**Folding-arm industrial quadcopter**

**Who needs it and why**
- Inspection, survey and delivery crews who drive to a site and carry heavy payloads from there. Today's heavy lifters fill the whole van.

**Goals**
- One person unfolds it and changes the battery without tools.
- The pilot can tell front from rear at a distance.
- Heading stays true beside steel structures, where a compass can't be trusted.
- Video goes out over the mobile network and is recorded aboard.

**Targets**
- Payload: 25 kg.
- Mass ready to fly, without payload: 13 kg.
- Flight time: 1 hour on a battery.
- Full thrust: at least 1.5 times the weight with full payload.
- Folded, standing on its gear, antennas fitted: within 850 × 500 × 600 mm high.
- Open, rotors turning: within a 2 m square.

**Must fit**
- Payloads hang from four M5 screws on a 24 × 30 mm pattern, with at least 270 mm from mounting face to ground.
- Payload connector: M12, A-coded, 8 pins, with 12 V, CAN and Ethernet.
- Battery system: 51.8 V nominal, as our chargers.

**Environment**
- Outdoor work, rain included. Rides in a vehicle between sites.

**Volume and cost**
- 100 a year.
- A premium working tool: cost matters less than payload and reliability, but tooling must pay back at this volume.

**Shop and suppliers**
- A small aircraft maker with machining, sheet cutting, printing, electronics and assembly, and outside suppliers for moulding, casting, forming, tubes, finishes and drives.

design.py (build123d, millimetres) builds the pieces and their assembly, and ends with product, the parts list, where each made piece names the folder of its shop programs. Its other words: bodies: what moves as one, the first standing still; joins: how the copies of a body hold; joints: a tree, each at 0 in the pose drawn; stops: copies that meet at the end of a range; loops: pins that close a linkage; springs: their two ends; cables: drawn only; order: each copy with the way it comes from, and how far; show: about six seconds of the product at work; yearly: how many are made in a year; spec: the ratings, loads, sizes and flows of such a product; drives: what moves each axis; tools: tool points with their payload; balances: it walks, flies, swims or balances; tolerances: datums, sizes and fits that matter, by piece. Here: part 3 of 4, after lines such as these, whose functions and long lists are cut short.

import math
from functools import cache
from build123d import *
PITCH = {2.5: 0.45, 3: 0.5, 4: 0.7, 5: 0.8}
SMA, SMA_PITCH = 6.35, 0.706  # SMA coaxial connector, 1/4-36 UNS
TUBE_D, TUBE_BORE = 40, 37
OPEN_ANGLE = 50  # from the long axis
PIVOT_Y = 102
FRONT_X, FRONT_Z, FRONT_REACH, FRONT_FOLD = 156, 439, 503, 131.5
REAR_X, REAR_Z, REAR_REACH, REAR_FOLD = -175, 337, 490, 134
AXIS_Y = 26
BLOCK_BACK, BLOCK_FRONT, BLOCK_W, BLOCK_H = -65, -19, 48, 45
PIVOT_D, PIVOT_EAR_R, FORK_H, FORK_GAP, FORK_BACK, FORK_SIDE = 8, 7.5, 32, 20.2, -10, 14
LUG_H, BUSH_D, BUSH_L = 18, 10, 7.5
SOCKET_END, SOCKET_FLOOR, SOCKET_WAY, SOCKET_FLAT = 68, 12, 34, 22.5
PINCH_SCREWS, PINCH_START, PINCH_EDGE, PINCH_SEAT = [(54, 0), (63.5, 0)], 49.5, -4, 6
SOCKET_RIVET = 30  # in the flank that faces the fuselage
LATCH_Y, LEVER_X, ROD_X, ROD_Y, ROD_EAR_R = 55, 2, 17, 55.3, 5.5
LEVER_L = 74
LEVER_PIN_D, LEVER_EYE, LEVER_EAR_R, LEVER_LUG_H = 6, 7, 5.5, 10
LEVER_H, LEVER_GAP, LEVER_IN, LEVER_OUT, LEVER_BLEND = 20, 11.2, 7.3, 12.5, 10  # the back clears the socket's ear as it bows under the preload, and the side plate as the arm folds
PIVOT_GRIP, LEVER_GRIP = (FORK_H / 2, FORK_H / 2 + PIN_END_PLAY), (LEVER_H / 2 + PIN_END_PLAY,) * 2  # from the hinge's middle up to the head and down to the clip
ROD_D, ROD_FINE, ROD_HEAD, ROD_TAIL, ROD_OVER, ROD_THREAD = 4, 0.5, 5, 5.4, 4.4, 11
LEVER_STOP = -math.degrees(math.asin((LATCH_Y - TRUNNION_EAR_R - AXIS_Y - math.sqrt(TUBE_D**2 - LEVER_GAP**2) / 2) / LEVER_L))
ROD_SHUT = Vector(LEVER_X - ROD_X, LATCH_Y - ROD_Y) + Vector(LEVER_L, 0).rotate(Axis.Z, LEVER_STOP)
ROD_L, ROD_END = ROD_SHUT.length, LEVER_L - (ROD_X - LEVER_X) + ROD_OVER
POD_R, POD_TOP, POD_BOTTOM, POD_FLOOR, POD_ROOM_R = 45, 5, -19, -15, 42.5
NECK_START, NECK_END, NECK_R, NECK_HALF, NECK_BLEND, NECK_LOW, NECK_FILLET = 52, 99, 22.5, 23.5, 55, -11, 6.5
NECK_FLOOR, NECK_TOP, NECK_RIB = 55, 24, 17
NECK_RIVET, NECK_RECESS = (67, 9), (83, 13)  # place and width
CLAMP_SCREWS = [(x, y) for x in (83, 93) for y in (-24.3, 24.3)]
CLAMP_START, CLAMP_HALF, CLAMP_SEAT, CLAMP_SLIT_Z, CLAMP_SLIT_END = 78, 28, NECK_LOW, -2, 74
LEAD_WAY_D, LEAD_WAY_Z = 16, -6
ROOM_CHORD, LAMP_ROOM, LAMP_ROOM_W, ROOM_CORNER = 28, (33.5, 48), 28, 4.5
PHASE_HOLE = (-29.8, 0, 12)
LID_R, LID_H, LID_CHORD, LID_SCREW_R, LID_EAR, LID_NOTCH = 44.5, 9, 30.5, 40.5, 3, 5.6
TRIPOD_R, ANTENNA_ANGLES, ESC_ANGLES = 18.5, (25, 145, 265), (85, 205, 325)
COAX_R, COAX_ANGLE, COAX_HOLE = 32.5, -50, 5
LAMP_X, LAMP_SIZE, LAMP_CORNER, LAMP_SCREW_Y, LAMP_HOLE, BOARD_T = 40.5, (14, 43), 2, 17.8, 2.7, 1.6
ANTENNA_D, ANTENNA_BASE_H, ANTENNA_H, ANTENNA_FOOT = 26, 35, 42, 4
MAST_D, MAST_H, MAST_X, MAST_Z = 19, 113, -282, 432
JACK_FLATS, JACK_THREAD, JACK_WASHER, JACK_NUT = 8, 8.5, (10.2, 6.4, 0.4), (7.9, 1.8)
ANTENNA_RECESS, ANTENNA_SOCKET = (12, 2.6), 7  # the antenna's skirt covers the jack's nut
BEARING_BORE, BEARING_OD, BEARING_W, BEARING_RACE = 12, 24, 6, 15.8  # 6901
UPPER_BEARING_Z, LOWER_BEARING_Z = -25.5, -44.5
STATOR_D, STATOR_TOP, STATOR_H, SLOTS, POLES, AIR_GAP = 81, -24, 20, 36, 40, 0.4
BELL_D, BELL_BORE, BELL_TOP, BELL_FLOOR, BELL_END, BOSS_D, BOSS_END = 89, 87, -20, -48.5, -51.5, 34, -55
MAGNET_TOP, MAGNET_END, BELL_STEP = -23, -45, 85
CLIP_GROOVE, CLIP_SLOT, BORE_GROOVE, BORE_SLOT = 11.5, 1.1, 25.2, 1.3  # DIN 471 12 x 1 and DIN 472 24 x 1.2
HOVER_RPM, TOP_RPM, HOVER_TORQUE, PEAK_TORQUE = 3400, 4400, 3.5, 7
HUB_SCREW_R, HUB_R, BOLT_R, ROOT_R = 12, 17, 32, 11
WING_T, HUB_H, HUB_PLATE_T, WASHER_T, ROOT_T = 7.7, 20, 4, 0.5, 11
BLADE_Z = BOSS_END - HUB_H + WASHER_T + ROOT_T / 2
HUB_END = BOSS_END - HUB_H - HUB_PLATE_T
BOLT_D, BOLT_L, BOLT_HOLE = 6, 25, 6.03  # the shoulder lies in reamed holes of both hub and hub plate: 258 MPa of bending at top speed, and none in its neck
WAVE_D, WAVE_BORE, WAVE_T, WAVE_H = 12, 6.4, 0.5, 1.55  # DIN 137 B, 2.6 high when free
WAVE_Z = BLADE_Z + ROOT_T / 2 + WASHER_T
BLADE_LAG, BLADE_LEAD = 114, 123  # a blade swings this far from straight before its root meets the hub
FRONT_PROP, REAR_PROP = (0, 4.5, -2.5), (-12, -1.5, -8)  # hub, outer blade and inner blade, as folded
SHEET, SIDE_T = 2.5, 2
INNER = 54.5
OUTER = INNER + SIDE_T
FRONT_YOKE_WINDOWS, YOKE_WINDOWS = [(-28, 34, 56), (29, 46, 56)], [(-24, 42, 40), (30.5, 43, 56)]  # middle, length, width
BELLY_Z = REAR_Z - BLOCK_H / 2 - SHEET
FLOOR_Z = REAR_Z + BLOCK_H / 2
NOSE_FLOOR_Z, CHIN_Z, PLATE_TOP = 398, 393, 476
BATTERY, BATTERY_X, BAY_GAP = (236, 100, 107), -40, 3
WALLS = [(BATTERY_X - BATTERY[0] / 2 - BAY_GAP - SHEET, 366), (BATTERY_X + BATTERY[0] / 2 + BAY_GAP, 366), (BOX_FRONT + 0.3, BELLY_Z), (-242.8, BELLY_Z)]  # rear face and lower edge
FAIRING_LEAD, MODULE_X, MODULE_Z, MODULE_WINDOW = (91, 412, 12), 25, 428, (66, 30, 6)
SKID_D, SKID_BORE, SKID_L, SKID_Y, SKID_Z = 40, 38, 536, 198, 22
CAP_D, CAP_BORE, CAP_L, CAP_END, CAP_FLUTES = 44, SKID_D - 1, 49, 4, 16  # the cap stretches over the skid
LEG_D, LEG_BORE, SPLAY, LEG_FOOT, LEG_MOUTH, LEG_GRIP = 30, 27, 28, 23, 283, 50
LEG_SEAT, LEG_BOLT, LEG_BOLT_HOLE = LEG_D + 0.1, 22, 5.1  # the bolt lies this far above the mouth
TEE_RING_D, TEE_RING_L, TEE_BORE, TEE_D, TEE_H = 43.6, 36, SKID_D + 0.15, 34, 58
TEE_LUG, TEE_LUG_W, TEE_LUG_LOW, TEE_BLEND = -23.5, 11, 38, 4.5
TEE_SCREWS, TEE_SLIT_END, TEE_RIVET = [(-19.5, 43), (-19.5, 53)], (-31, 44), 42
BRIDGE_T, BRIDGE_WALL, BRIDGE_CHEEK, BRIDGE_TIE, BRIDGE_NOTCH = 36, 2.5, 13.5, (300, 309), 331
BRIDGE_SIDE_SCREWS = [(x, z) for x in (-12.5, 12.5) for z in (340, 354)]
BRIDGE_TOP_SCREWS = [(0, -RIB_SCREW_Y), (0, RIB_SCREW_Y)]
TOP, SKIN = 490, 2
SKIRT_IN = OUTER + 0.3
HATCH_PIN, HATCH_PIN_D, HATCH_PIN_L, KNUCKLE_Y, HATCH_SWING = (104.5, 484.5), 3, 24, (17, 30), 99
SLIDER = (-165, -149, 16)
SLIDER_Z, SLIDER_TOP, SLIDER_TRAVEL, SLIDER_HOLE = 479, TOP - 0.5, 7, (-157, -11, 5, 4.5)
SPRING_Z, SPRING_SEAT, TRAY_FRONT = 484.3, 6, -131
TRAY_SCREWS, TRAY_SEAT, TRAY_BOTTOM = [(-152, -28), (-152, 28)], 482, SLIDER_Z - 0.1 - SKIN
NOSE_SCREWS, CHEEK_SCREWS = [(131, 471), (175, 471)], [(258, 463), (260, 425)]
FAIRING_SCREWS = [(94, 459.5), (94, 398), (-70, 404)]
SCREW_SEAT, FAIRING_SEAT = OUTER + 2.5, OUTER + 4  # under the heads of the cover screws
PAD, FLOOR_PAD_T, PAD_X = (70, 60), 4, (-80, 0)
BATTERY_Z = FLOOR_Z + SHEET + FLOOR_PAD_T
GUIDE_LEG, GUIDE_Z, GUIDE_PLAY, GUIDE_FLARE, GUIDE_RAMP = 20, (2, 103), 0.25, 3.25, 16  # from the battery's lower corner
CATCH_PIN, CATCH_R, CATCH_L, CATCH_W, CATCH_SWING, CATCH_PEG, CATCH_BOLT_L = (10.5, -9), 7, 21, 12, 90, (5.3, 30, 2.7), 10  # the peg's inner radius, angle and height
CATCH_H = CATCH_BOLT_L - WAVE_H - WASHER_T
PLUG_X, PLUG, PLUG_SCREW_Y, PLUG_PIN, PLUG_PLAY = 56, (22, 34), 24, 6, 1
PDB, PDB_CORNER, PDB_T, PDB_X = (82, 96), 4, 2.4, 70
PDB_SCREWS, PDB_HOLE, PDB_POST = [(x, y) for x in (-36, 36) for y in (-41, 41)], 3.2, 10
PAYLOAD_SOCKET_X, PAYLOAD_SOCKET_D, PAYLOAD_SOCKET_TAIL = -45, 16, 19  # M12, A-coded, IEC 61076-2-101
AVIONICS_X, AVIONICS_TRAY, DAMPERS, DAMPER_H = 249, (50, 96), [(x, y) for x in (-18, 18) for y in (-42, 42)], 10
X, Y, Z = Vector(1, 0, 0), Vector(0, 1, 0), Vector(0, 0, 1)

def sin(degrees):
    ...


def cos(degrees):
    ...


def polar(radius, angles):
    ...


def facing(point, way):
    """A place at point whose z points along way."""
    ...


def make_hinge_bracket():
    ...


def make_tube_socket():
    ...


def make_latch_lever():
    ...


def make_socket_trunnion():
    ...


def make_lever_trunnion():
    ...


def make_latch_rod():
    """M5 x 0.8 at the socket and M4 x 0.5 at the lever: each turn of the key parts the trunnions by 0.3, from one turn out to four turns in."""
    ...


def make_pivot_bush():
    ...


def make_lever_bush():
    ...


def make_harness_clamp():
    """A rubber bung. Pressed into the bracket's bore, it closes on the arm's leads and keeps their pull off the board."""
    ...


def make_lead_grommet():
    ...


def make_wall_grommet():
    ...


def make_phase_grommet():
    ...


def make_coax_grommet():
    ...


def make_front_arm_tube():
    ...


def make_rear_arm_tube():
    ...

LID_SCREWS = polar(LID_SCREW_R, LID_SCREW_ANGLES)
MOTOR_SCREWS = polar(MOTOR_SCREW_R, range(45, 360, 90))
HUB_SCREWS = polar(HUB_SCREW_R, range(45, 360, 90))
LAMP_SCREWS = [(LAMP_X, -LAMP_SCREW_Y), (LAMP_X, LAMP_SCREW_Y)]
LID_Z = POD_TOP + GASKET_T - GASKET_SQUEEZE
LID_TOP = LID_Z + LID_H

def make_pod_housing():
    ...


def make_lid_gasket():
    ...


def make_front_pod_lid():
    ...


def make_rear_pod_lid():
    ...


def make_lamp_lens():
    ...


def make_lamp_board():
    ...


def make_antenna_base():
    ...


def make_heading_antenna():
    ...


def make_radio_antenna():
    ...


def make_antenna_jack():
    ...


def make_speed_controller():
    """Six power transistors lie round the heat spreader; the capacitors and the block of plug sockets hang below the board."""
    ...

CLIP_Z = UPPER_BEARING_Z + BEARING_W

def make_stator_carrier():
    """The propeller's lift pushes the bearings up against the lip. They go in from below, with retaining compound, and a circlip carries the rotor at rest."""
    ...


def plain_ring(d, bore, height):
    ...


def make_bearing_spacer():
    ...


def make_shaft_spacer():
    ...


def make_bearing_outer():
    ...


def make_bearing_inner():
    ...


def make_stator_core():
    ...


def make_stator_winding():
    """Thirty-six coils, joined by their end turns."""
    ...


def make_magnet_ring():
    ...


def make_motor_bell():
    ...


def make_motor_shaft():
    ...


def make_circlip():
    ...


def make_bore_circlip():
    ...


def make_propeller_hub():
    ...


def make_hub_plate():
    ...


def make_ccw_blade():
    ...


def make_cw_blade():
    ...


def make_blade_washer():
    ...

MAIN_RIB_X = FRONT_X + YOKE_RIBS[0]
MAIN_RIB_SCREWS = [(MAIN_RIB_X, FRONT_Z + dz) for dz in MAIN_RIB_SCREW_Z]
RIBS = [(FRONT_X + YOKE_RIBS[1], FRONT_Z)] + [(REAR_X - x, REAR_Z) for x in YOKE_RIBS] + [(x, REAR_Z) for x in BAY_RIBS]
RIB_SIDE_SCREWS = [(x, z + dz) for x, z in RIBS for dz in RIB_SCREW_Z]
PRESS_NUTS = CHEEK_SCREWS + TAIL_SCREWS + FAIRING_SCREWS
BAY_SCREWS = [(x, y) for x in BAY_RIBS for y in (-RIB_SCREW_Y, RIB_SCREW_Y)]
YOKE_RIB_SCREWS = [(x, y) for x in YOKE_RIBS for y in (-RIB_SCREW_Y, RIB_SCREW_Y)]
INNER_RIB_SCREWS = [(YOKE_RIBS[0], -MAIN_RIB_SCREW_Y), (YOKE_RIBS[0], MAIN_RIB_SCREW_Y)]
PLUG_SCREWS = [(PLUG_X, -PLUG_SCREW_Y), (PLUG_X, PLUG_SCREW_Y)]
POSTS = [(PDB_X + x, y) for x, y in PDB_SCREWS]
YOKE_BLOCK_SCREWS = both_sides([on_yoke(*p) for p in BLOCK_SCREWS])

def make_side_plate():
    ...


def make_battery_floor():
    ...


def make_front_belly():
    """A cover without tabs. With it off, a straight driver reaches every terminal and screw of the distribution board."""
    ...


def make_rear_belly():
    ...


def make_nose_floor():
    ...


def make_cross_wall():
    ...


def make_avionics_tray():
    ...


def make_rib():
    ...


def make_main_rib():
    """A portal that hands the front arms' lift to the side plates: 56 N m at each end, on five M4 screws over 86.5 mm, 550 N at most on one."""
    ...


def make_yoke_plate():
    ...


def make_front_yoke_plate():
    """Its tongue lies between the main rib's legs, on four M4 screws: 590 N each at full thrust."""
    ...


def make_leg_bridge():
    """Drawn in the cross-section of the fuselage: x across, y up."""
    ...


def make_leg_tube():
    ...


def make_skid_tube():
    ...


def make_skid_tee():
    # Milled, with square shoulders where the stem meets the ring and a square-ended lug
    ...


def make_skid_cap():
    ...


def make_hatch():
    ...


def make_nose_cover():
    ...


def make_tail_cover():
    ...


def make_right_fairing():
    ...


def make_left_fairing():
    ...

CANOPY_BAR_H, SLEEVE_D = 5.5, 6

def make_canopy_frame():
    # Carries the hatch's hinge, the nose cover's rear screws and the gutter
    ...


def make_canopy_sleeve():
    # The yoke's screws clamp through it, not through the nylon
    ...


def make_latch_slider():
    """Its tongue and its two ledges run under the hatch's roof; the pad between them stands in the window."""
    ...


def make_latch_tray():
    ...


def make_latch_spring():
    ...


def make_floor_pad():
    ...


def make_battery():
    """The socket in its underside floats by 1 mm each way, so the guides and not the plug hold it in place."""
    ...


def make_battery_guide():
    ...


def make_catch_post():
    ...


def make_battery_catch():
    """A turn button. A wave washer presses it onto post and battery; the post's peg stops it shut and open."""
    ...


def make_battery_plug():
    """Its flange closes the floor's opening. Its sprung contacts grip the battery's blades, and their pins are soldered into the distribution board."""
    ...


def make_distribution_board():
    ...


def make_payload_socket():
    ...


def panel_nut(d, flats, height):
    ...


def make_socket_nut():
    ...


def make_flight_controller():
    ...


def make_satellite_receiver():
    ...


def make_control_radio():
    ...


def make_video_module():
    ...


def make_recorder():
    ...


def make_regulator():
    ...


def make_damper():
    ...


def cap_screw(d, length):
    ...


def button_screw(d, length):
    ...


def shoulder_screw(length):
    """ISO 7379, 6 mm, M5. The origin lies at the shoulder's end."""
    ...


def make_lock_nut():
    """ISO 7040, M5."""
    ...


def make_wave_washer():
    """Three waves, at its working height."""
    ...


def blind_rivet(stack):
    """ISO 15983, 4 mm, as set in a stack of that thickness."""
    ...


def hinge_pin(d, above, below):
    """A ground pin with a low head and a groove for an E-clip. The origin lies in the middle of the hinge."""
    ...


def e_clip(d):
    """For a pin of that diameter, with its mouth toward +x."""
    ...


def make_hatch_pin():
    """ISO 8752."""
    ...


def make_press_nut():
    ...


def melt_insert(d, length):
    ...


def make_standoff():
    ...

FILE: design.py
# ---------------------------------------------------------------- where everything stands


class Arm:
    """One corner of the aircraft. The hinge is the same at all four, turned over at two of them."""

    def __init__(self, number, name, end, side):
        self.number, self.name, self.end, self.side, self.front = number, name, end, side, end > 0
        x, z, reach, self.fold = (FRONT_X, FRONT_Z, FRONT_REACH, FRONT_FOLD) if self.front else (REAR_X, REAR_Z, REAR_REACH, REAR_FOLD)
        self.hand = -end * side  # +1 turns anticlockwise, seen from above
        self.root = Plane((x, side * PIVOT_Y, z), x_dir=(end * cos(OPEN_ANGLE), side * sin(OPEN_ANGLE), 0), z_dir=Z * self.hand).location
        self.socket = self.root * Rot(0, 0, -self.fold)
        self.pins = [self.root * Pos(x, y) * Rot(90 - 90 * self.hand, 0, 0) for x, y in ((0, 0), (LEVER_X, LATCH_Y))]  # heads up at all four corners
        pin, eye = Vector(LEVER_X, LATCH_Y), Vector(ROD_X, ROD_Y).rotate(Axis.Z, -self.fold)
        span = eye - pin
        swing = math.degrees(math.atan2(span.Y, span.X) + math.acos((LEVER_L**2 + span.length**2 - ROD_L**2) / (2 * LEVER_L * span.length)))
        link = pin + Vector(cos(swing), sin(swing)) * LEVER_L - eye
        self.lever = self.root * Pos(pin) * Rot(0, 0, swing)
        slant = math.degrees(math.atan2(link.Y, link.X))
        self.rod = self.root * Pos(eye) * Rot(0, 0, slant)
        self.knee = (slant - swing) % 360 - math.degrees(math.atan2(ROD_SHUT.Y, ROD_SHUT.X)) + LEVER_STOP  # the rod's turn on the lever, from folded to locked
        self.tube = self.socket * Pos(SOCKET_FLOOR, AXIS_Y) * Rot(0, 90, 0)
        self.pod = Plane((self.socket * Pos(reach, AXIS_Y)).position, x_dir=-self.socket.x_axis.direction, z_dir=Z).location
        hub, outer, inner = (self.hand * a for a in (FRONT_PROP if self.front else REAR_PROP))
        self.rotor = self.pod * Rot(0, 0, hub)
        self.bolts = [self.rotor * Pos(0, s * self.hand * BOLT_R, BLADE_Z) for s in (-1, 1)]
        self.blades = [bolt * Rot(0, 0, a - hub) for bolt, a in zip(self.bolts, (outer, inner))]
        self.spread = [hub - 90 * self.hand - outer, hub + 90 * self.hand - inner]  # from folded to flying

    def own(self, piece, each=1):
        """The names of this arm's copies of a piece that all four have."""
        return [f"{piece}-{(self.number - 1) * each + k + 1}" for k in range(each)]

    def paired(self, front, rear):
        return f"{front if self.front else rear}-{(self.number + 1) % 2 + 1}"

    def blade_names(self):
        return [f"{'CCW' if self.hand > 0 else 'CW'} blade-{2 * (not self.front) + k}" for k in (1, 2)]


ARMS = [Arm(1, "front right", 1, -1), Arm(2, "front left", 1, 1), Arm(3, "rear right", -1, -1), Arm(4, "rear left", -1, 1)]
FRONT_ARMS, REAR_ARMS = ARMS[:2], ARMS[2:]
SIDES = (-1, 1)
FLIP = Rot(180, 0, 0)
YOKES = [Pos(FRONT_X, 0, FRONT_Z), Pos(REAR_X, 0, REAR_Z) * Rot(0, 0, 180)]
YOKE_FACE = BLOCK_H / 2 + SHEET
LEGS = [Pos(0, s * SKID_Y, SKID_Z) * Rot(s * SPLAY, 0, 0) for s in SIDES]
BOARD = Pos(PDB_X, 0, FLOOR_Z - PDB_POST) * FLIP  # it hangs under the floor with its parts facing down
PAYLOAD_SOCKET = Pos(PAYLOAD_SOCKET_X, 0, BELLY_Z) * FLIP
BAY_ENDS = [Pos(BATTERY_X, 0, BATTERY_Z) * Rot(0, 0, turn) * Pos(BATTERY[0] / 2, 0) for turn in (180, 0)]
CATCHES = [end * Pos(0, BATTERY[1] / 2) * Pos(*CATCH_PIN, GUIDE_Z[1]) for end in BAY_ENDS]
TRAY_Z = NOSE_FLOOR_Z + SHEET + DAMPER_H
JACK_ROOFS = [*[a.pod * Pos(0, 0, LID_TOP + ANTENNA_BASE_H) for a in FRONT_ARMS], Pos(MAST_X, 0, MAST_Z)]
RECEIVER = Pos(184, 0, NOSE_FLOOR_Z + SHEET)
CONTROLLER = Pos(AVIONICS_X, 0, TRAY_Z + SHEET)
RADIO = Pos(REAR_X - YOKE_WINDOWS[1][0], 0, FLOOR_Z + SHEET)
REGULATOR = Plane((WALLS[0][0], 0, 417), x_dir=-Z, z_dir=-X).location


def on_flank(x, y, z, side):
    return facing((x, side * y, z), Y * side)


if __name__ == "__main__":
    bracket, socket, lever, bush, lever_bush, link = make_hinge_bracket(), make_tube_socket(), make_latch_lever(), make_pivot_bush(), make_lever_bush(), make_latch_rod()
    socket_pin, lever_pin, front_tube, rear_tube = make_socket_trunnion(), make_lever_trunnion(), make_front_arm_tube(), make_rear_arm_tube()
    housing, front_lid, rear_lid, lens, lamp, esc = make_pod_housing(), make_front_pod_lid(), make_rear_pod_lid(), make_lamp_lens(), make_lamp_board(), make_speed_controller()
    antenna_base, antenna, jack, jack_washer, jack_nut = make_antenna_base(), make_heading_antenna(), make_antenna_jack(), plain_ring(*JACK_WASHER), panel_nut(SMA, *JACK_NUT)
    carrier, spacer, outer_ring, inner_ring, core, winding = make_stator_carrier(), make_bearing_spacer(), make_bearing_outer(), make_bearing_inner(), make_stator_core(), make_stator_winding()
    magnets, bell, shaft, circlip = make_magnet_ring(), make_motor_bell(), make_motor_shaft(), make_circlip()
    shaft_spacer, bore_circlip, gasket, arm_rivet, tee_rivet = make_shaft_spacer(), make_bore_circlip(), make_lid_gasket(), blind_rivet(NECK_R - TUBE_BORE / 2), blind_rivet((TEE_D - LEG_BORE) / 2)
    hub, hub_plate, ccw_blade, cw_blade, washer, blade_bolt = make_propeller_hub(), make_hub_plate(), make_ccw_blade(), make_cw_blade(), make_blade_washer(), shoulder_screw(BOLT_L)

    wave_washer, head_shim, catch_shim, m5_washer = make_wave_washer(), plain_ring(WAVE_D, BOLT_D + 0.1, HUB_END + BOLT_L - BOSS_END), plain_ring(WAVE_D, BOLT_D + 0.1, WASHER_T), plain_ring(10, 5.3, 1)
    bung, lead_grommet, wall_grommet, phase_grommet, coax_grommet = make_harness_clamp(), make_lead_grommet(), make_wall_grommet(), make_phase_grommet(), make_coax_grommet()
    side_plate, rib, front_plate, rear_plate, wall = make_side_plate(), make_rib(), make_front_yoke_plate(), make_yoke_plate(), make_cross_wall()
    press_nut, insert, catch_insert = make_press_nut(), melt_insert(3, 4), melt_insert(5, 9.5)
    leg, skid, tee, cap, floor_pad, damper, standoff = make_leg_tube(), make_skid_tube(), make_skid_tee(), make_skid_cap(), make_floor_pad(), make_damper(), make_standoff()
    canopy_sleeve, guide, post, catch, catch_bolt = make_canopy_sleeve(), make_battery_guide(), make_catch_post(), make_battery_catch(), shoulder_screw(CATCH_BOLT_L)
    pivot_pin, latch_pin, pivot_clip, lever_clip, hatch_pin = hinge_pin(PIVOT_D, *PIVOT_GRIP), hinge_pin(LEVER_PIN_D, *LEVER_GRIP), e_clip(PIVOT_D), e_clip(LEVER_PIN_D), make_hatch_pin()
    m25x8, m3x10, m3x12, m3x16 = cap_screw(2.5, 8), cap_screw(3, 10), cap_screw(3, 12), cap_screw(3, 16)
    m4x12, m4x30, m5x30, m5x45 = cap_screw(4, 12), cap_screw(4, 30), cap_screw(5, 30), cap_screw(5, 45)
    b3x6, b3x8, b4x10, b4x16, b5x10, m5_nut = button_screw(3, 6), button_screw(3, 8), button_screw(4, 10), button_screw(4, 16), button_screw(5, 10), make_lock_nut()
    assembly = Compound(children=[
        *[Plane.XZ.offset(y).location * side_plate for y in (INNER, -OUTER)],  # Side plate
        *[on_flank(x, INNER, z, s) * FLIP * press_nut for s in SIDES for x, z in PRESS_NUTS],  # Press nut
        Plane.YZ.location * make_leg_bridge(),  # Leg bridge-1
        Pos(MAIN_RIB_X, 0, FRONT_Z) * Plane.YZ.location * make_main_rib(),  # Main rib-1
        *[Pos(x, 0, z) * Plane.YZ.location * rib for x, z in RIBS],  # Rib
        Pos(0, 0, FLOOR_Z) * make_battery_floor(),  # Battery floor-1
        Pos(0, 0, BELLY_Z) * make_front_belly(),  # Front belly-1
        Pos(0, 0, BELLY_Z) * make_rear_belly(),  # Rear belly-1
        PAYLOAD_SOCKET * make_payload_socket(),  # Payload socket-1
        Pos(PAYLOAD_SOCKET_X, 0, BELLY_Z + SHEET) * make_socket_nut(),  # Socket nut-1
        Pos(0, 0, NOSE_FLOOR_Z) * make_nose_floor(),  # Nose floor-1
        *[Plane((x, 0, z), x_dir=Z, z_dir=X).location * wall for x, z in WALLS],  # Cross wall
        *[YOKES[0] * Pos(0, 0, z) * front_plate for z in (-YOKE_FACE, BLOCK_H / 2)],  # Front yoke plate
        *[YOKES[1] * Pos(0, 0, z) * rear_plate for z in (-YOKE_FACE, BLOCK_H / 2)],  # Yoke plate
        *[on_flank(x, OUTER, z, s) * b3x8 for s in SIDES for x, z in RIB_SIDE_SCREWS],  # Side screw, thread lock
        *[on_flank(x, OUTER, z, s) * b5x10 for s in SIDES for x, z in BRIDGE_SIDE_SCREWS],  # Bridge screw, thread lock
        *[on_flank(x, OUTER, z, s) * b4x10 for s in SIDES for x, z in MAIN_RIB_SCREWS],  # Main rib screw, thread lock
        *[Pos(x, y, FLOOR_Z + SHEET) * b4x10 for x, y in BRIDGE_TOP_SCREWS + BAY_SCREWS],  # Floor screw, thread lock
        *[Pos(x, y, BELLY_Z) * FLIP * b4x10 for x, y in BAY_SCREWS],  # Belly screw, thread lock
        *[yoke * Pos(x, y, -YOKE_FACE) * FLIP * b4x10 for yoke, more in zip(YOKES, (INNER_RIB_SCREWS, [])) for x, y in YOKE_BLOCK_SCREWS + YOKE_RIB_SCREWS + more],  # Lower yoke screw, thread lock
        *[yoke * Pos(x, y, YOKE_FACE) * b4x10 for yoke, ribs in zip(YOKES, (INNER_RIB_SCREWS, YOKE_RIB_SCREWS)) for x, y in YOKE_BLOCK_SCREWS + ribs],  # Upper yoke screw, thread lock
        make_canopy_frame(),  # Canopy frame-1
        *[YOKES[0] * Pos(x, y, YOKE_FACE) * canopy_sleeve for x, y in YOKE_RIB_SCREWS],  # Canopy sleeve
        *[YOKES[0] * Pos(x, y, YOKE_FACE + CANOPY_BAR_H) * b4x16 for x, y in YOKE_RIB_SCREWS],  # Canopy screw, thread lock
        *[on_flank(x, SKIRT_IN, z, s) * insert for s in SIDES for x, z in NOSE_SCREWS],  # Canopy insert
        *[place * Pos(0, 0, LEG_FOOT) * leg for place in LEGS],  # Leg tube
        *[place * Pos(BRIDGE_T / 2, 0, LEG_MOUTH + LEG_BOLT) * Rot(0, 90, 0) * m5x45 for place in LEGS],  # Leg bolt
        *[place * Pos(-BRIDGE_T / 2, 0, LEG_MOUTH + LEG_BOLT) * Rot(0, -90, 0) * m5_nut for place in LEGS],  # Leg nut
        *[place * tee for place in LEGS],  # Skid tee
        *[place * facing((x, -TEE_LUG_W / 2, z), -Y) * m3x10 for place in LEGS for x, z in TEE_SCREWS],  # Tee screw, thread lock
        *[place * on_flank(0, TEE_D / 2, TEE_RIVET, s) * tee_rivet for place in LEGS for s in SIDES],  # Tee rivet
        *[facing((-SKID_L / 2, s * SKID_Y, SKID_Z), X) * skid for s in SIDES],  # Skid tube
        *[facing((e * (SKID_L / 2 + CAP_END), s * SKID_Y, SKID_Z), X * -e) * cap for s in SIDES for e in SIDES],  # Skid cap
        *[Pos(x, y, FLOOR_Z - PDB_POST) * standoff for x, y in POSTS],  # Standoff
        *[Pos(x, y, FLOOR_Z + SHEET) * b3x6 for x, y in POSTS],  # Standoff screw, thread lock
        BOARD * make_distribution_board(),  # Distribution board-1
        *[BOARD * Pos(x, y, PDB_T) * b3x6 for x, y in PDB_SCREWS],  # Board screw, thread lock
        REGULATOR * make_regulator(),  # Regulator-1
        Pos(PLUG_X, 0, FLOOR_Z) * make_battery_plug(),  # Battery plug-1
        *[Pos(x, y, FLOOR_Z + SHEET) * b3x8 for x, y in PLUG_SCREWS],  # Plug screw, thread lock
        *[Pos(x, 0, FLOOR_Z + SHEET) * floor_pad for x in PAD_X],  # Floor pad
        *[end * Pos(0, -BATTERY[1] / 2) * guide for end in BAY_ENDS[::-1]],  # Battery guide
        *[end * Pos(0, BATTERY[1] / 2) * post for end in BAY_ENDS],  # Catch post
        *[place * catch_insert for place in CATCHES],  # Catch insert
        *[place * catch for place in CATCHES],  # Battery catch
        *[place * Pos(0, 0, CATCH_H) * catch_shim for place in CATCHES],  # Catch washer
        *[place * Pos(0, 0, CATCH_H + WASHER_T) * wave_washer for place in CATCHES],  # Catch spring
        *[place * catch_bolt for place in CATCHES],  # Catch bolt, thread lock
        Pos(BATTERY_X, 0, BATTERY_Z) * make_battery(),  # Battery-1
        *[Pos(AVIONICS_X + x, y, NOSE_FLOOR_Z + SHEET) * damper for x, y in DAMPERS],  # Damper
        *[Pos(AVIONICS_X + x, y, NOSE_FLOOR_Z) * FLIP * b3x6 for x, y in DAMPERS],  # Damper screw, thread lock
        Pos(AVIONICS_X, 0, TRAY_Z) * make_avionics_tray(),  # Avionics tray-1
        *[Pos(AVIONICS_X + x, y, TRAY_Z + SHEET) * b3x6 for x, y in DAMPERS],  # Tray screw, thread lock
        CONTROLLER * make_flight_controller(),  # Flight controller-1
        RECEIVER * make_satellite_receiver(),  # Satellite receiver-1
        RADIO * make_control_radio(),  # Control radio-1
        Plane((MODULE_X, -OUTER, MODULE_Z), x_dir=X, z_dir=-Y).location * make_video_module(),  # Video module-1
        Plane((MODULE_X, OUTER, MODULE_Z), x_dir=X, z_dir=Y).location * make_recorder(),  # Recorder-1
        *[on_flank(FAIRING_LEAD[0], OUTER, FAIRING_LEAD[1], s) * phase_grommet for s in SIDES],  # Fairing grommet
        make_nose_cover(),  # Nose cover-1
        make_tail_cover(),  # Tail cover-1
        make_right_fairing(),  # Right fairing-1
        make_left_fairing(),  # Left fairing-1
        *[on_flank(x, FAIRING_SEAT if (x, z) in FAIRING_SCREWS else SCREW_SEAT, z, s) * b3x8 for s in SIDES for x, z in NOSE_SCREWS + PRESS_NUTS],  # Cover screw, thread lock
        Pos(MAST_X, 0, MAST_Z - SKIN) * jack,  # Tail jack-1
        Pos(MAST_X, 0, MAST_Z) * make_radio_antenna(),  # Radio antenna-1
        make_hatch(),  # Hatch-1
        *[on_flank(HATCH_PIN[0], KNUCKLE_Y[0], HATCH_PIN[1], s) * hatch_pin for s in SIDES],  # Hatch pin
        *[Pos(x, y, TRAY_SEAT) * FLIP * insert for x, y in TRAY_SCREWS],  # Hatch insert
        make_latch_slider(),  # Latch slider-1
        facing((TRAY_FRONT, 0, SPRING_Z), -X) * make_latch_spring(),  # Latch spring-1
        make_latch_tray(),  # Latch tray-1
        *[Pos(x, y, TRAY_BOTTOM) * FLIP * b3x8 for x, y in TRAY_SCREWS],  # Latch screw, thread lock
        *[a.root * bracket for a in ARMS],  # Hinge bracket
        *[a.root * Pos(BLOCK_BACK + 0.5, AXIS_Y) * Rot(0, 90, 0) * bung for a in ARMS],  # Harness clamp
        *[a.pins[0] * pivot_pin for a in ARMS],  # Pivot pin
        *[a.pins[0] * Pos(0, 0, -PIVOT_GRIP[1]) * FLIP * pivot_clip for a in ARMS],  # Pivot clip
        *[a.socket * socket for a in ARMS],  # Tube socket
        *[a.socket * facing(Z * (s * LUG_H / 2), Z * s) * bush for a in ARMS for s in (1, -1)],  # Pivot bush
        *[a.socket * Pos(x, y, PINCH_SEAT) * m3x12 for a in ARMS for x, y in PINCH_SCREWS],  # Pinch screw, thread lock
        *[a.lever * lever for a in ARMS],  # Latch lever
        *[a.lever * facing(Z * (s * LEVER_GAP / 2), Z * -s) * lever_bush for a in ARMS for s in (1, -1)],  # Lever bush
        *[a.pins[1] * latch_pin for a in ARMS],  # Lever pin
        *[a.pins[1] * Pos(0, 0, -LEVER_GRIP[1]) * Rot(0, 180, 0) * lever_clip for a in ARMS],  # Lever clip
        *[a.rod * socket_pin for a in ARMS],  # Socket trunnion
        *[a.rod * Pos(ROD_L, 0) * lever_pin for a in ARMS],  # Lever trunnion
        *[a.rod * Rot(0, 90, 0) * link for a in ARMS],  # Latch rod, thread lock
        *[a.tube * front_tube for a in FRONT_ARMS],  # Front arm tube
        *[a.tube * rear_tube for a in REAR_ARMS],  # Rear arm tube
        *[a.pod * housing for a in ARMS],  # Pod housing
        *[a.pod * facing((NECK_FLOOR, 0, LEAD_WAY_Z), X) * lead_grommet for a in ARMS],  # Lead grommet
        *[a.pod * facing((LAMP_ROOM[0], 0, LEAD_WAY_Z), X) * wall_grommet for a in ARMS],  # Wall grommet
        *[a.pod * Pos(*PHASE_HOLE[:2], POD_FLOOR) * phase_grommet for a in ARMS],  # Phase grommet
        *[a.pod * Pos(x, y, CLAMP_SEAT) * FLIP * m3x16 for a in ARMS for x, y in CLAMP_SCREWS],  # Clamp screw, thread lock
        *[a.socket * facing((SOCKET_RIVET, AXIS_Y - SOCKET_FLAT, 0), -Y) * arm_rivet for a in ARMS],  # Socket rivet
        *[a.pod * Pos(NECK_RIVET[0], 0, NECK_R) * arm_rivet for a in ARMS],  # Pod rivet
        *[a.pod * Pos(0, 0, POD_TOP) * gasket for a in ARMS],  # Lid gasket
        *[a.pod * Pos(0, 0, LID_Z) * front_lid for a in FRONT_ARMS],  # Front pod lid
        *[a.pod * Pos(0, 0, LID_Z) * rear_lid for a in REAR_ARMS],  # Rear pod lid
        *[a.pod * Pos(x, y, LID_Z + LID_EAR) * m25x8 for a in ARMS for x, y in LID_SCREWS],  # Lid screw, thread lock
        *[a.pod * Pos(0, 0, LID_Z) * esc for a in ARMS],  # Speed controller
        *[a.pod * Pos(x, y, LID_Z - 4) * FLIP * m25x8 for a in ARMS for x, y in polar(TRIPOD_R, ESC_ANGLES)],  # Controller screw, thread lock
        *[a.pod * Pos(LAMP_X, 0, POD_TOP) * lamp for a in FRONT_ARMS],  # Yellow lamp board
        *[a.pod * Pos(LAMP_X, 0, POD_TOP) * lamp for a in REAR_ARMS],  # Green lamp board
        *[a.pod * Pos(x, y, POD_TOP + BOARD_T) * m25x8 for a in ARMS for x, y in LAMP_SCREWS],  # Lamp screw, thread lock
        *[a.pod * Pos(0, 0, POD_TOP) * lens for a in FRONT_ARMS],  # Front lamp lens
        *[a.pod * Pos(0, 0, POD_TOP) * lens for a in REAR_ARMS],  # Rear lamp lens
        *[a.pod * Rot(0, 0, COAX_ANGLE) * Pos(COAX_R, 0, LID_TOP) * coax_grommet for a in FRONT_ARMS],  # Coax grommet
        *[a.pod * Pos(0, 0, LID_TOP) * antenna_base for a in FRONT_ARMS],  # Antenna base
        *[a.pod * Pos(x, y, LID_TOP + ANTENNA_FOOT) * m25x8 for a in FRONT_ARMS for x, y in polar(TRIPOD_R, ANTENNA_ANGLES)],  # Antenna screw, thread lock
        *[a.pod * Pos(0, 0, LID_TOP + ANTENNA_BASE_H - SKIN) * Rot(0, 0, COAX_ANGLE + 180) * jack for a in FRONT_ARMS],  # Antenna jack
        *[a.pod * Pos(0, 0, LID_TOP + ANTENNA_BASE_H) * antenna for a in FRONT_ARMS],  # Heading antenna
        *[roof * jack_washer for roof in JACK_ROOFS],  # Jack washer
        *[roof * Pos(0, 0, JACK_WASHER[2]) * jack_nut for roof in JACK_ROOFS],  # Jack nut
        *[a.pod * carrier for a in ARMS],  # Stator carrier
        *[a.pod * Pos(x, y, POD_FLOOR) * m4x12 for a in ARMS for x, y in MOTOR_SCREWS],  # Motor screw, thread lock
        *[a.pod * Pos(0, 0, STATOR_TOP) * core for a in ARMS],  # Stator core
        *[a.pod * Pos(0, 0, STATOR_TOP) * winding for a in ARMS],  # Stator winding
        *[a.pod * Pos(0, 0, z) * outer_ring for a in ARMS for z in (LOWER_BEARING_Z, UPPER_BEARING_Z)],  # Bearing outer ring
        *[a.pod * Pos(0, 0, z) * inner_ring for a in ARMS for z in (LOWER_BEARING_Z, UPPER_BEARING_Z)],  # Bearing inner ring
        *[a.pod * Pos(0, 0, LOWER_BEARING_Z + BEARING_W) * spacer for a in ARMS],  # Bearing spacer
        *[a.pod * Pos(0, 0, LOWER_BEARING_Z - BORE_SLOT + 0.05) * bore_circlip for a in ARMS],  # Bore circlip
        *[a.rotor * Pos(0, 0, LOWER_BEARING_Z + BEARING_W) * shaft_spacer for a in ARMS],  # Shaft spacer
        *[a.rotor * bell for a in ARMS],  # Motor bell
        *[a.rotor * Pos(0, 0, MAGNET_END) * magnets for a in ARMS],  # Magnet ring
        *[a.rotor * shaft for a in ARMS],  # Motor shaft
        *[a.rotor * Pos(0, 0, CLIP_Z + 0.05) * circlip for a in ARMS],  # Circlip
        *[a.rotor * Pos(0, 0, BOSS_END) * hub for a in ARMS],  # Propeller hub
        *[a.rotor * Pos(0, 0, HUB_END) * hub_plate for a in ARMS],  # Hub plate
        *[a.rotor * Pos(x, y, HUB_END) * FLIP * m4x30 for a in ARMS for x, y in HUB_SCREWS],  # Hub screw, thread lock
        *[a.rotor * Pos(0, 0, HUB_END) * FLIP * m5x30 for a in ARMS],  # Centre screw, thread lock
        *[place * ccw_blade for a in ARMS if a.hand > 0 for place in a.blades],  # CCW blade
        *[place * cw_blade for a in ARMS if a.hand < 0 for place in a.blades],  # CW blade
        *[bolt * Pos(0, 0, -ROOT_T / 2 - WASHER_T) * washer for a in ARMS for bolt in a.bolts],  # Blade washer
        *[bolt * Pos(0, 0, ROOT_T / 2) * washer for a in ARMS for bolt in a.bolts],  # Pressure washer
        *[bolt * Pos(0, 0, WAVE_Z - BLADE_Z) * wave_washer for a in ARMS for bolt in a.bolts],  # Blade spring
        *[bolt * Pos(0, 0, BOSS_END - BLADE_Z) * head_shim for a in ARMS for bolt in a.bolts],  # Bolt washer
        *[bolt * Pos(0, 0, HUB_END - BLADE_Z) * blade_bolt for a in ARMS for bolt in a.bolts],  # Blade bolt, thread lock
        *[bolt * Pos(0, 0, HUB_END - BLADE_Z) * FLIP * m5_washer for a in ARMS for bolt in a.bolts],  # Nut washer
        *[bolt * Pos(0, 0, HUB_END - BLADE_Z - 1) * FLIP * m5_nut for a in ARMS for bolt in a.bolts],  # Blade nut
    ])


# ---------------------------------------------------------------- product


def xyz(vector):
    return [round(v, 4) + 0.0 for v in vector]


def at(place, x=0, y=0, z=0):
    return xyz((place * Pos(x, y, z)).position)


def toward(place, x, y, z):
    return xyz(((place * Pos(x, y, z)).position - place.position).normalized())


def copies(piece, last, first=1):
    return [f"{piece}-{n}" for n in range(first, last + 1)]


def put(names, way=None, travel=0):
    names = [names] if isinstance(names, str) else names
    return {"put": names, "from": xyz(way), "travel": travel} if way else {"put": names}


def group(name, steps, way=None, travel=0):
    return [{"group": name, "steps": steps}, put("@" + name, way, travel)]


def made(folder, material, finish, **more):
    return {"folder": folder, "material": material, "finish": finish, **more}


def bought(name, material, finish, grams, **more):
    return {"bought": name, "material": material, "finish": finish, "grams": grams, **more}


def thread(male, d, start, end, pitch=None):
    return {"male": male, "d": d, "pitch": pitch or PITCH[d], "from": xyz(start), "to": xyz(end)}


LOCKED = ", thread lock"
AL6061, AL7075, LAMINATE, STAINLESS = "aluminium 6061-T6", "aluminium 7075-T6", "phenolic laminate", "stainless steel 303"
TEMPERED = "alloy steel 42CrMo4"  # bar as sold, about 30 HRC
ANODISED, CARBON, GREY, BLACK = "black anodised", "#1b1c1e plastic", "#8f979f paint", "black plastic"
MOTOR = "frameless brushless outrunner motor 8120, 100 KV, 52 V 80 A, sensorless"
JACK = bought("right-angle SMA bulkhead jack", "brass", "gold", 3, threads=[thread(True, SMA, (0, 0, 0), Z * JACK_THREAD, SMA_PITCH)])
ANTENNA_THREAD = [thread(False, SMA, Z * ANTENNA_RECESS[1], Z * ANTENNA_SOCKET, SMA_PITCH)]
SHOULDER_THREAD = [thread(True, 5, Z * -2.4, Z * -9.5)]
WAVE_WASHER = bought("wave spring washer DIN137 B 6.4 x 12 x 0.5, for M6", "spring steel", "bright steel", 0.32, flexible=True)
BLIND_RIVET = bought("stainless blind rivet 4 x 8, dome, ISO 15983, grip 2.5 to 4.5", "stainless steel 304", "black stainless steel", 1.3, set=True)
SLEEVE_GROMMET = bought("push-in sleeve grommet 12 x 9.6 x 4, slit", "rubber EPDM", "black rubber", 0.3)
FASTENERS = {
    "ISO7380 M3x6": ("Standoff screw", "Board screw", "Damper screw", "Tray screw"),
    "ISO7380 M3x8": ("Side screw", "Plug screw", "Cover screw", "Latch screw"),
    "ISO7380 M4x10": ("Main rib screw", "Floor screw", "Belly screw", "Lower yoke screw", "Upper yoke screw"),
    "ISO7380 M4x16": ("Canopy screw",), "ISO7380 M5x10": ("Bridge screw",),
    "ISO4762 M2.5x8": ("Lid screw", "Controller screw", "Lamp screw", "Antenna screw"),
    "ISO4762 M3x10": ("Tee screw",), "ISO4762 M3x12": ("Pinch screw",), "ISO4762 M3x16": ("Clamp screw",),
    "ISO4762 M4x12": ("Motor screw",), "ISO4762 M4x30": ("Hub screw",), "ISO4762 M5x30": ("Centre screw",),
}

pieces = {
    "Side plate": made("side_plate", AL7075, ANODISED),
    "Battery floor": made("battery_floor", LAMINATE, CARBON),
    "Front belly": made("front_belly", LAMINATE, CARBON),
    "Rear belly": made("rear_belly", LAMINATE, CARBON),
    "Nose floor": made("nose_floor", LAMINATE, CARBON),
    "Cross wall": made("cross_wall", LAMINATE, CARBON),
    "Avionics tray": made("avionics_tray", LAMINATE, CARBON),
    "Leg bridge": made("leg_bridge", AL6061, ANODISED),
    "Rib": made("rib", AL6061, ANODISED),
    "Main rib": made("main_rib", AL7075, ANODISED),
    "Yoke plate": made("yoke_plate", AL7075, ANODISED),
    "Front yoke plate": made("front_yoke_plate", AL7075, ANODISED),
    "Hinge bracket": made("hinge_bracket", AL7075, ANODISED),
    "Tube socket": made("tube_socket", AL7075, ANODISED),
    "Latch lever": made("latch_lever", AL7075, ANODISED),
    "Socket trunnion": made("socket_trunnion", TEMPERED, "zinc steel", threads=[thread(False, ROD_HEAD, X * -4, X * 4)]),
    "Lever trunnion": made("lever_trunnion", TEMPERED, "zinc steel", threads=[thread(False, ROD_D, X * -4, X * 4, ROD_FINE)]),
    "Latch rod" + LOCKED: made("latch_rod", TEMPERED, "zinc steel", threads=[thread(True, ROD_HEAD, Z * -ROD_TAIL, Z * (ROD_THREAD - ROD_TAIL)),
                                                                             thread(True, ROD_D, Z * (ROD_END - ROD_THREAD), Z * (ROD_END), ROD_FINE)]),
    "Pod housing": made("pod_housing", AL6061, ANODISED),
    "Front pod lid": made("front_pod_lid", AL6061, ANODISED),
    "Rear pod lid": made("rear_pod_lid", AL6061, ANODISED),
    "Lid gasket": made("lid_gasket", "silicone", "black rubber"),
    "Front lamp lens": made("lamp_lens", "resin", "clear yellow"),
    "Rear lamp lens": made("lamp_lens", "resin", "clear green"),
    "Yellow lamp board": made("yellow_lamp_board", "FR4", "white"),
    "Green lamp board": made("green_lamp_board", "FR4", "white"),
    "Distribution board": made("distribution_board", "FR4", "green"),
    "Antenna base": made("antenna_base", "PA12", "black paint"),
    "Stator carrier": made("stator_carrier", AL6061, ANODISED),
    "Bearing spacer": made("bearing_spacer", AL6061, "aluminium"),
    "Shaft spacer": made("shaft_spacer", AL6061, "aluminium"),
    "Motor bell": made("motor_bell", AL6061, ANODISED),
    "Motor shaft": made("motor_shaft", STAINLESS, "stainless steel"),
    "Propeller hub": made("propeller_hub", AL7075, ANODISED),
    "Hub plate": made("hub_plate", AL7075, ANODISED),
    "Skid tee": made("skid_tee", AL6061, ANODISED),
    "Skid cap": made("skid_cap", "rubber EPDM", "black rubber"),
    "Nose cover": made("nose_cover", "PA12", GREY),
    "Tail cover": made("tail_cover", "PA12", GREY),
    "Hatch": made("hatch", "PA12", GREY),
    "Right fairing": made("right_fairing", "PA12", GREY),
    "Left fairing": made("left_fairing", "PA12", GREY),
    "Canopy frame": made("canopy_frame", "PA12", BLACK),
    "Battery guide": made("battery_guide", "PA12", BLACK),
    "Catch post": made("catch_post", "PA12", BLACK),
    "Battery catch": made("battery_catch", "PA12", "orange plastic"),
    "Latch tray": made("latch_tray", "PA12", BLACK),
    "Latch slider": made("latch_slider", AL6061, "aluminium"),
    "Latch spring": made("latch_spring", "stainless steel 304", "stainless steel"),
    "Harness clamp": made("harness_clamp", "rubber EPDM", "black rubber"),
    "Floor pad": made("floor_pad", "foam", "black foam"),
    "Front arm tube": bought("roll-wrapped carbon fibre tube 40 x 37, 436 long, cross-drilled", "carbon fibre", CARBON, 122),
    "Rear arm tube": bought("roll-wrapped carbon fibre tube 40 x 37, 423 long, cross-drilled", "carbon fibre", CARBON, 119),
    "Leg tube": bought("roll-wrapped carbon fibre tube 30 x 27, 310 long, cross-drilled", "carbon fibre", CARBON, 64),
    "Skid tube": bought("roll-wrapped carbon fibre tube 40 x 38, 536 long", "carbon fibre", CARBON, 102),
    "CCW blade": bought("folding propeller blade 30 x 11, anticlockwise", "carbon-filled PA6", "#3a3b3d plastic", 60),
    "CW blade": bought("folding propeller blade 30 x 11, clockwise", "carbon-filled PA6", "#3a3b3d plastic", 60),
    "Blade washer": bought("propeller friction washer 6.1 x 20 x 0.5", "PTFE", BLACK, 0.3),
    "Pressure washer": bought("propeller friction washer 6.1 x 20 x 0.5, stainless", "stainless steel 304", "stainless steel", 1.1),
    "Blade spring": WAVE_WASHER,
    "Bolt washer": bought("shim ring 6 x 12 x 1, steel, DIN 988", "steel strip, cold rolled", "blackened steel", 0.67),
    "Blade bolt" + LOCKED: bought("shoulder screw 6 x 25, M5, ISO 7379, 12.9", "alloy steel 12.9", "blackened steel", 9.3, threads=SHOULDER_THREAD),
    "Nut washer": {"bought": "ISO7089 M5", "finish": "black stainless steel"},
    "Blade nut": {"bought": "ISO7040 M5", "finish": "black stainless steel"},
    "Catch bolt" + LOCKED: bought("shoulder screw 6 x 10, M5, ISO 7379, 12.9", "alloy steel 12.9", "blackened steel", 5.9, threads=SHOULDER_THREAD),
    "Catch washer": bought("shim ring 6 x 12 x 0.5, steel, DIN 988", "steel strip, cold rolled", "steel", 0.33),
    "Catch spring": WAVE_WASHER,
    "Catch insert": {"bought": "INSERT M5x9.5"},
    "Socket rivet": BLIND_RIVET,
    "Pod rivet": BLIND_RIVET,
    "Tee rivet": BLIND_RIVET,
    "Stator core": bought(MOTOR, "silicon steel", "dark green paint", 230),
    "Stator winding": bought(MOTOR, "copper", "copper", 115),
    "Magnet ring": bought(MOTOR, "neodymium magnets on steel", "nickel", 102),
    "Bearing outer ring": {"bought": "BEARING 6901"},
    "Bearing inner ring": {"bought": "BEARING 6901"},
    "Circlip": bought("shaft circlip DIN 471 12 x 1, groove 11.5 x 1.1", "spring steel", "blackened spring steel", 0.5, flexible=True),
    "Bore circlip": bought("bore circlip DIN 472 24 x 1.2, groove 25.2 x 1.3", "spring steel", "blackened spring steel", 1.38, flexible=True),
    "Pivot bush": bought("flanged composite bush 8 x 10 x 7.5, flange 15", "mild steel strip with sintered bronze and PTFE lining", "tin-plated steel", 2.3),
    "Pivot pin": bought("headed hinge pin, hardened and ground, 8 g6 x 32.2, grooved for an E-clip", "stainless steel 420, hardened", "stainless steel", 14.2),
    "Pivot clip": {"bought": "DIN6799 7", "finish": "stainless steel"},
    "Lever bush": bought("flanged thin-wall hinge bush 6 x 7 x 4.5, flange 10", "mild steel strip with PTFE lining", "tin-plated steel", 0.45),
    "Canopy sleeve": bought("compression limiter for M4, 4.5 x 6 x 5.5", "stainless steel 304", "stainless steel", 0.5),
    "Lever pin": bought("headed hinge pin, hardened and ground, 6 g6 x 20.4, grooved for an E-clip", "stainless steel 420, hardened", "stainless steel", 5.4),
    "Lever clip": {"bought": "DIN6799 5", "finish": "stainless steel"},
    "Hatch pin": bought("slotted spring pin ISO 8752 3 x 24, heavy duty, stainless", "stainless steel 301", "stainless steel", 0.8, flexible=True),
    "Speed controller": bought("potted brushless speed controller, 14S, 60 V 80 A, 100 V transistors, PWM input, with 12 V lamp output", "FR4", "dark green plastic", 72),
    "Heading antenna": bought("helical satellite antenna, SMA", "ASA", BLACK, 20, threads=ANTENNA_THREAD),
    "Radio antenna": bought("2.4 GHz rod antenna, SMA", "ASA", BLACK, 24, threads=ANTENNA_THREAD),
    "Lead grommet": bought("push-in sleeve grommet 16 x 13 x 7", "rubber EPDM", "black rubber", 0.7),
    "Wall grommet": bought("push-in sleeve grommet 16 x 13 x 5.5", "rubber EPDM", "black rubber", 0.55),
    "Phase grommet": SLEEVE_GROMMET,
    "Fairing grommet": SLEEVE_GROMMET,
    "Coax grommet": bought("push-in sleeve grommet 5 x 1.6 x 3, slit", "rubber EPDM", "black rubber", 0.1),
    "Antenna jack": JACK,
    "Tail jack": JACK,
    "Jack washer": bought("toothed lock washer for an SMA jack, 6.4 x 10.2 x 0.4", "phosphor bronze", "nickel", 0.17),
    "Jack nut": bought("thin panel nut 1/4-36, hexagon 7.9, 1.8 thick, brass", "brass", "nickel", 0.39, threads=[thread(False, SMA, (0, 0, 0), Z * JACK_NUT[1], SMA_PITCH)]),
    "Battery": bought("smart high-rate lithium battery 14S, 51.8 V 18 Ah, 8C steady and 17C peak, with protection board, thermistor and switch", "lithium cells in a PC case", "dark grey plastic", 4100),  # 3.6 kg of it is cells of 260 Wh/kg
    "Battery plug": bought("anti-spark blade connector for drone batteries, board mount, 60 V 300 A, three signal pins", "PA6 with tinned copper pins", "orange plastic", 55, threads=[thread(False, 3, (0, y, 0), (0, y, -5)) for _, y in PLUG_SCREWS]),
    "Flight controller": bought("flight controller with gyros, accelerometers, barometer and compass, 5 V 4 W", "ABS", BLACK, 85),
    "Satellite receiver": bought("dual-antenna satellite receiver module, 5 V 2 W", "ABS", BLACK, 35),
    "Control radio": bought("control and telemetry radio, 12 V 5 W, external antenna", "aluminium", ANODISED, 65),
    "Video module": bought("4G video link module with built-in antenna and two Ethernet ports, 12 V 6 W", "ABS", BLACK, 75),
    "Recorder": bought("1 TB network video recorder, 12 V 3 W", "ABS", BLACK, 50),
    "Regulator": bought("step-down regulator, 100 V in, 12 V 5 A and 5 V 3 A out", "aluminium", ANODISED, 50),

    "Payload socket": bought("circular connector M12 A, 8 pins, panel, front mount, 30 V, 2 A", "brass, nickel plated", "nickel", 21, threads=[thread(True, PAYLOAD_SOCKET_D, Z * -15, Z * 0, 1.5)]),
    "Socket nut": bought("panel nut M16 x 1.5", "brass, nickel plated", "nickel", 2.8, threads=[thread(False, PAYLOAD_SOCKET_D, Z * 0, Z * 3, 1.5)]),
    "Damper": bought("rubber bobbin mount 9 x 10, M3, two tapped holes", "silicone", "blue rubber", 1.5, threads=[thread(False, 3, (0, 0, 0), Z * 4), thread(False, 3, Z * DAMPER_H, Z * (DAMPER_H - 4))]),
    "Standoff": bought("hexagon standoff M3 x 10, female-female, 5.5 across flats, brass", "brass", "brass", 1.76, threads=[thread(False, 3, (0, 0, 0), Z * 5), thread(False, 3, Z * PDB_POST, Z * 5)]),
    "Press nut": {"bought": "CLINCH M3", "finish": "stainless steel"},
    "Canopy insert": {"bought": "INSERT M3x4"},
    "Hatch insert": {"bought": "INSERT M3x4"},
    "Leg bolt": {"bought": "ISO4762 M5x45", "finish": "stainless steel"},
    "Leg nut": {"bought": "ISO7040 M5", "finish": "stainless steel"},
    **{name + LOCKED: {"bought": size, "finish": "black stainless steel" if name in ("Cover screw", "Tee screw") else "stainless steel"} for size, names in FASTENERS.items() for name in names},
}


def screws(name, last, first=1):
    return copies(name + LOCKED, last, first)


bodies = {
    "frame": [],
    "battery": ["Battery-1"],
    "hatch": ["Hatch-1", "Latch tray-1", "Latch spring-1", *copies("Hatch insert", 2), *screws("Latch screw", 2)],
    "hatch latch": ["Latch slider-1"],
    "rear catch": ["Battery catch-1"],
    "front catch": ["Battery catch-2"],
}
joins = [
    *[[nut, f"Side plate-{1 + k // len(PRESS_NUTS)}", "press"] for k, nut in enumerate(copies("Press nut", 2 * len(PRESS_NUTS)))],  # the hardened kind, made for hard sheet
    *[[name, "Canopy frame-1", "press"] for name in copies("Canopy insert", 4)],  # melted in with an iron
    *[[name, "Hatch-1", "press"] for name in copies("Hatch insert", 2)],  # melted in with an iron
    *[[f"Catch insert-{n}", f"Catch post-{n}", "press"] for n in (1, 2)],  # melted in with an iron
    *[[name, "Canopy frame-1", "press"] for name in copies("Hatch pin", 2)],
    *[[name, f"Side plate-{n}", "glue"] for name in ("Battery floor-1", "Rear belly-1", "Nose floor-1", *copies("Cross wall", 4)) for n in (1, 2)],
    *[[name, "Battery floor-1", "glue"] for name in copies("Floor pad", 2)],
    *[[f"{name}-{n}", f"Side plate-{n}", "glue"] for name in ("Battery guide", "Catch post") for n in (1, 2)],
    *[[f"Fairing grommet-{n}", f"Side plate-{n}", "press"] for n in (1, 2)],
    ["Battery plug-1", "Distribution board-1", "solder"],
    # The six cased modules stick on double-sided foam tape, which peels for a change
    ["Flight controller-1", "Avionics tray-1", "glue"], ["Satellite receiver-1", "Nose floor-1", "glue"], ["Control radio-1", "Yoke plate-2", "glue"],
    ["Regulator-1", "Cross wall-1", "glue"], ["Video module-1", "Side plate-1", "glue"], ["Recorder-1", "Side plate-2", "glue"],
    *[[f"Skid tee-{n}", f"Skid tube-{n}", "glue"] for n in (1, 2)],
    *[[f"Skid tee-{n}", f"Leg tube-{n}", "clamp"] for n in (1, 2)],
    *[[f"Skid cap-{n}", f"Skid tube-{(n + 1) // 2}", "press"] for n in (1, 2, 3, 4)],
]
HATCH_OPEN = {"hatch latch": SLIDER_TRAVEL, "hatch": HATCH_SWING}
CATCH_JOINTS = ("rear catch", "front catch")
joints = [
    {"name": "hatch latch", "type": "slide", "on": "hatch", "moves": "hatch latch", "at": [SLIDER[0], 0, SPRING_Z], "axis": [1, 0, 0], "range": [0, SLIDER_TRAVEL]},
    {"name": "hatch", "type": "hinge", "on": "frame", "moves": "hatch", "at": [HATCH_PIN[0], 0, HATCH_PIN[1]], "axis": [0, 1, 0], "range": [0, HATCH_SWING], "after": {"hatch latch": SLIDER_TRAVEL}, "holds_by": "hand"},
    *[{"name": name, "type": "hinge", "on": "frame", "moves": name, "at": at(place), "axis": [0, 0, 1], "range": [0, CATCH_SWING], "after": HATCH_OPEN, "holds_by": [f"Catch washer-{n}", f"Battery catch-{n}"]}
      for n, name, place in zip((1, 2), CATCH_JOINTS, CATCHES)],
    # With both catches turned aside, the battery is lifted out by hand
    {"name": "battery", "type": "slide", "on": "frame", "moves": "battery", "at": [BATTERY_X, 0, BATTERY_Z], "axis": [0, 0, 1], "range": [0, 130], "comes_out": True, "holds_by": "hand",
     "after": {**HATCH_OPEN, **dict.fromkeys(CATCH_JOINTS, CATCH_SWING)}},
]
stops = [{"joint": "hatch latch", "at": value, "between": ["Latch slider-1", "Latch tray-1"]} for value in (0, SLIDER_TRAVEL)]
stops += [{"joint": name, "at": value, "between": [f"Battery catch-{n}", f"Catch post-{n}"]} for n, name in enumerate(CATCH_JOINTS, 1) for value in (0, CATCH_SWING)]
loops, drives = [], []
BLADE_PIVOT = ("Blade bolt" + LOCKED, "Bolt washer", "Blade spring", "Pressure washer", "Blade washer", "Nut washer", "Blade nut")
UNFOLDED = {f"{a.name} rod": a.knee for a in ARMS}
SPREAD = {f"{a.name} {which} blade": angle for a in ARMS for which, angle in zip(("outer", "inner"), a.spread)}
for a in ARMS:
    own, name, pivot = a.own, a.name, toward(a.root, 0, 0, 1)
    tube, lens_name = a.paired("Front arm tube", "Rear arm tube"), a.paired("Front lamp lens", "Rear lamp lens")
    aerial = own("Antenna base") + own("Antenna jack") + own("Jack washer") + own("Jack nut") + own("Heading antenna") + own("Coax grommet") + own("Antenna screw" + LOCKED, 3) if a.front else []
    bodies[f"{name} arm"] = [
        *own("Tube socket"), *own("Pivot bush", 2), *own("Pinch screw" + LOCKED, 2), tube, *own("Pod housing"), *own("Lead grommet"), *own("Wall grommet"), *own("Phase grommet"), *own("Clamp screw" + LOCKED, 4),
        *own("Socket rivet"), *own("Pod rivet"), *own("Lid gasket"), a.paired("Front pod lid", "Rear pod lid"), *own("Lid screw" + LOCKED, 5),
        *own("Speed controller"), *own("Controller screw" + LOCKED, 3), a.paired("Yellow lamp board", "Green lamp board"), *own("Lamp screw" + LOCKED, 2), lens_name, *aerial,
        *own("Stator carrier"), *own("Motor screw" + LOCKED, 4), *own("Stator core"), *own("Stator winding"), *own("Bearing outer ring", 2), *own("Bearing spacer"), *own("Bore circlip")]
    bodies[f"{name} lever"] = own("Latch lever") + own("Lever bush", 2)
    bodies[f"{name} rod"] = own("Socket trunnion") + own("Lever trunnion") + own("Latch rod" + LOCKED)
    bodies[f"{name} rotor"] = [*own("Motor bell"), *own("Magnet ring"), *own("Motor shaft"), *own("Circlip"), *own("Bearing inner ring", 2), *own("Shaft spacer"), *own("Propeller hub"), *own("Hub plate"),
                               *own("Hub screw" + LOCKED, 4), *own("Centre screw" + LOCKED), *[copy for piece in BLADE_PIVOT for copy in own(piece, 2)]]
    joins += [
        *[[pin, *own("Hinge bracket"), "press"] for pin in own("Pivot pin") + own("Lever pin") + own("Harness clamp")],
        *[[sleeve, *own("Pod housing"), "press"] for sleeve in own("Lead grommet") + own("Wall grommet") + own("Phase grommet")],
        *[[sleeve, *own("Front pod lid"), "press"] for sleeve in own("Coax grommet") if a.front],
        *[[sleeve, *own("Tube socket"), "press"] for sleeve in own("Pivot bush", 2)],
        *[[sleeve, *own("Latch lever"), "press"] for sleeve in own("Lever bush", 2)],
        *[[tube, holder, "clamp"] for holder in own("Tube socket") + own("Pod housing")],
        *[[ring, *own("Stator carrier"), "press"] for ring in own("Bearing outer ring", 2)],
        *[[ring, *own("Motor shaft"), "press"] for ring in own("Bearing inner ring", 2) + own("Motor bell")],
        [*own("Stator core"), *own("Stator carrier"), "glue"], [*own("Magnet ring"), *own("Motor bell"), "glue"],
        [lens_name, *own("Pod housing"), "glue"],  # bedded in silicone, which seals it and is cut to reach the lamp board
        [*own("Pivot clip"), *own("Pivot pin"), "snap"], [*own("Lever clip"), *own("Lever pin"), "snap"],
        [*own("Circlip"), *own("Motor shaft"), "snap"], [*own("Bore circlip"), *own("Stator carrier"), "snap"],
    ]
    clear = {} if a.front else {key: value for key, value in UNFOLDED.items() if key.startswith("front")}
    joints += [
        # The hand swings the arm and presses the lever home; the rod's turn on the lever measures the whole move. Folded, the arm has only the friction of its bushes.
        {"name": f"{name} fold", "type": "hinge", "on": "frame", "moves": f"{name} arm", "at": at(a.root), "axis": pivot},
        {"name": f"{name} lever", "type": "hinge", "on": "frame", "moves": f"{name} lever", "at": at(a.lever), "axis": pivot},
        {"name": f"{name} rod", "type": "hinge", "on": f"{name} lever", "moves": f"{name} rod", "at": at(a.rod, ROD_L), "axis": toward(a.root, 0, 0, -1), "range": [0, a.knee], "after": clear},
        {"name": f"{name} rotor", "type": "hinge", "on": f"{name} arm", "moves": f"{name} rotor", "at": at(a.pod, z=STATOR_TOP - STATOR_H / 2), "axis": [0, 0, a.hand], "after": {**UNFOLDED, **SPREAD}},
    ]
    for which, blade_name, washer_name, bolt, angle, swing in zip(("outer", "inner"), a.blade_names(), own("Pressure washer", 2), a.bolts, a.spread, (BLADE_LAG, BLADE_LEAD)):
        bodies[f"{name} {which} blade"] = [blade_name]
        joints.append({"name": f"{name} {which} blade", "type": "hinge", "on": f"{name} rotor", "moves": f"{name} {which} blade", "at": at(bolt), "axis": [0, 0, 1], "range": sorted([0, angle + math.copysign(swing, angle)]),
                       "after": UNFOLDED, "holds_by": [washer_name, blade_name]})
    loops.append({"between": [f"{name} rod", f"{name} arm"], "at": at(a.rod), "axis": pivot})
    stops.append({"joint": f"{name} rod", "at": a.knee, "between": [*own("Latch lever"), tube]})
    drives.append({"joint": f"{name} rotor", "by": own("Stator core") + own("Magnet ring"), "rated": HOVER_TORQUE, "peak": PEAK_TORQUE, "speed": TOP_RPM * 360 // 60, "brake": False})


def yoke_steps(n):
    """A yoke is built on its lower plate: two brackets and two ribs, then the upper plate."""
    plate, ribs, lower, upper = ("Front yoke plate", ["Main rib-1", "Rib-1"], (14,), (10,)) if n == 1 else ("Yoke plate", ["Rib-2", "Rib-3"], (26, 15), (22, 11))
    brackets = [step for a in ARMS[2 * n - 2:2 * n] for step in group(f"{a.name} bracket", [put(a.own("Hinge bracket")), put(a.own("Harness clamp"), Vector(toward(a.root, -1, 0, 0)), 10)], Z, 50)]
    return [put(f"{plate}-1"), *brackets, put(ribs, Z, 105), put(screws("Lower yoke screw", *lower), -Z, 15), put(f"{plate}-2", Z, 20), put(screws("Upper yoke screw", *upper), Z, 15)]


def flank_screws(name, each, first=1, last=None):
    return [put(screws(name, k * each + (last or each), k * each + first), Y * s, 15) for k, s in enumerate(SIDES)]


def gear_steps(n, place):
    along, across = Vector(toward(place, 0, 0, 1)), Vector(toward(place, 0, 1, 0))
    steps = [put(f"Skid tube-{n}"), put(f"Skid tee-{n}", X, SKID_L / 2 + TEE_RING_L), put(f"Skid cap-{2 * n - 1}", -X, CAP_L), put(f"Skid cap-{2 * n}", X, CAP_L),
             put(f"Leg tube-{n}", along, 45), put(screws("Tee screw", 2 * n, 2 * n - 1), -across, 25), put(f"Tee rivet-{2 * n - 1}", -across, 15), put(f"Tee rivet-{2 * n}", across, 15)]
    return [*group(f"gear {n}", steps, -along, LEG_GRIP + 10), put(f"Leg bolt-{n}", X, 50), put(f"Leg nut-{n}", -X, 15)]
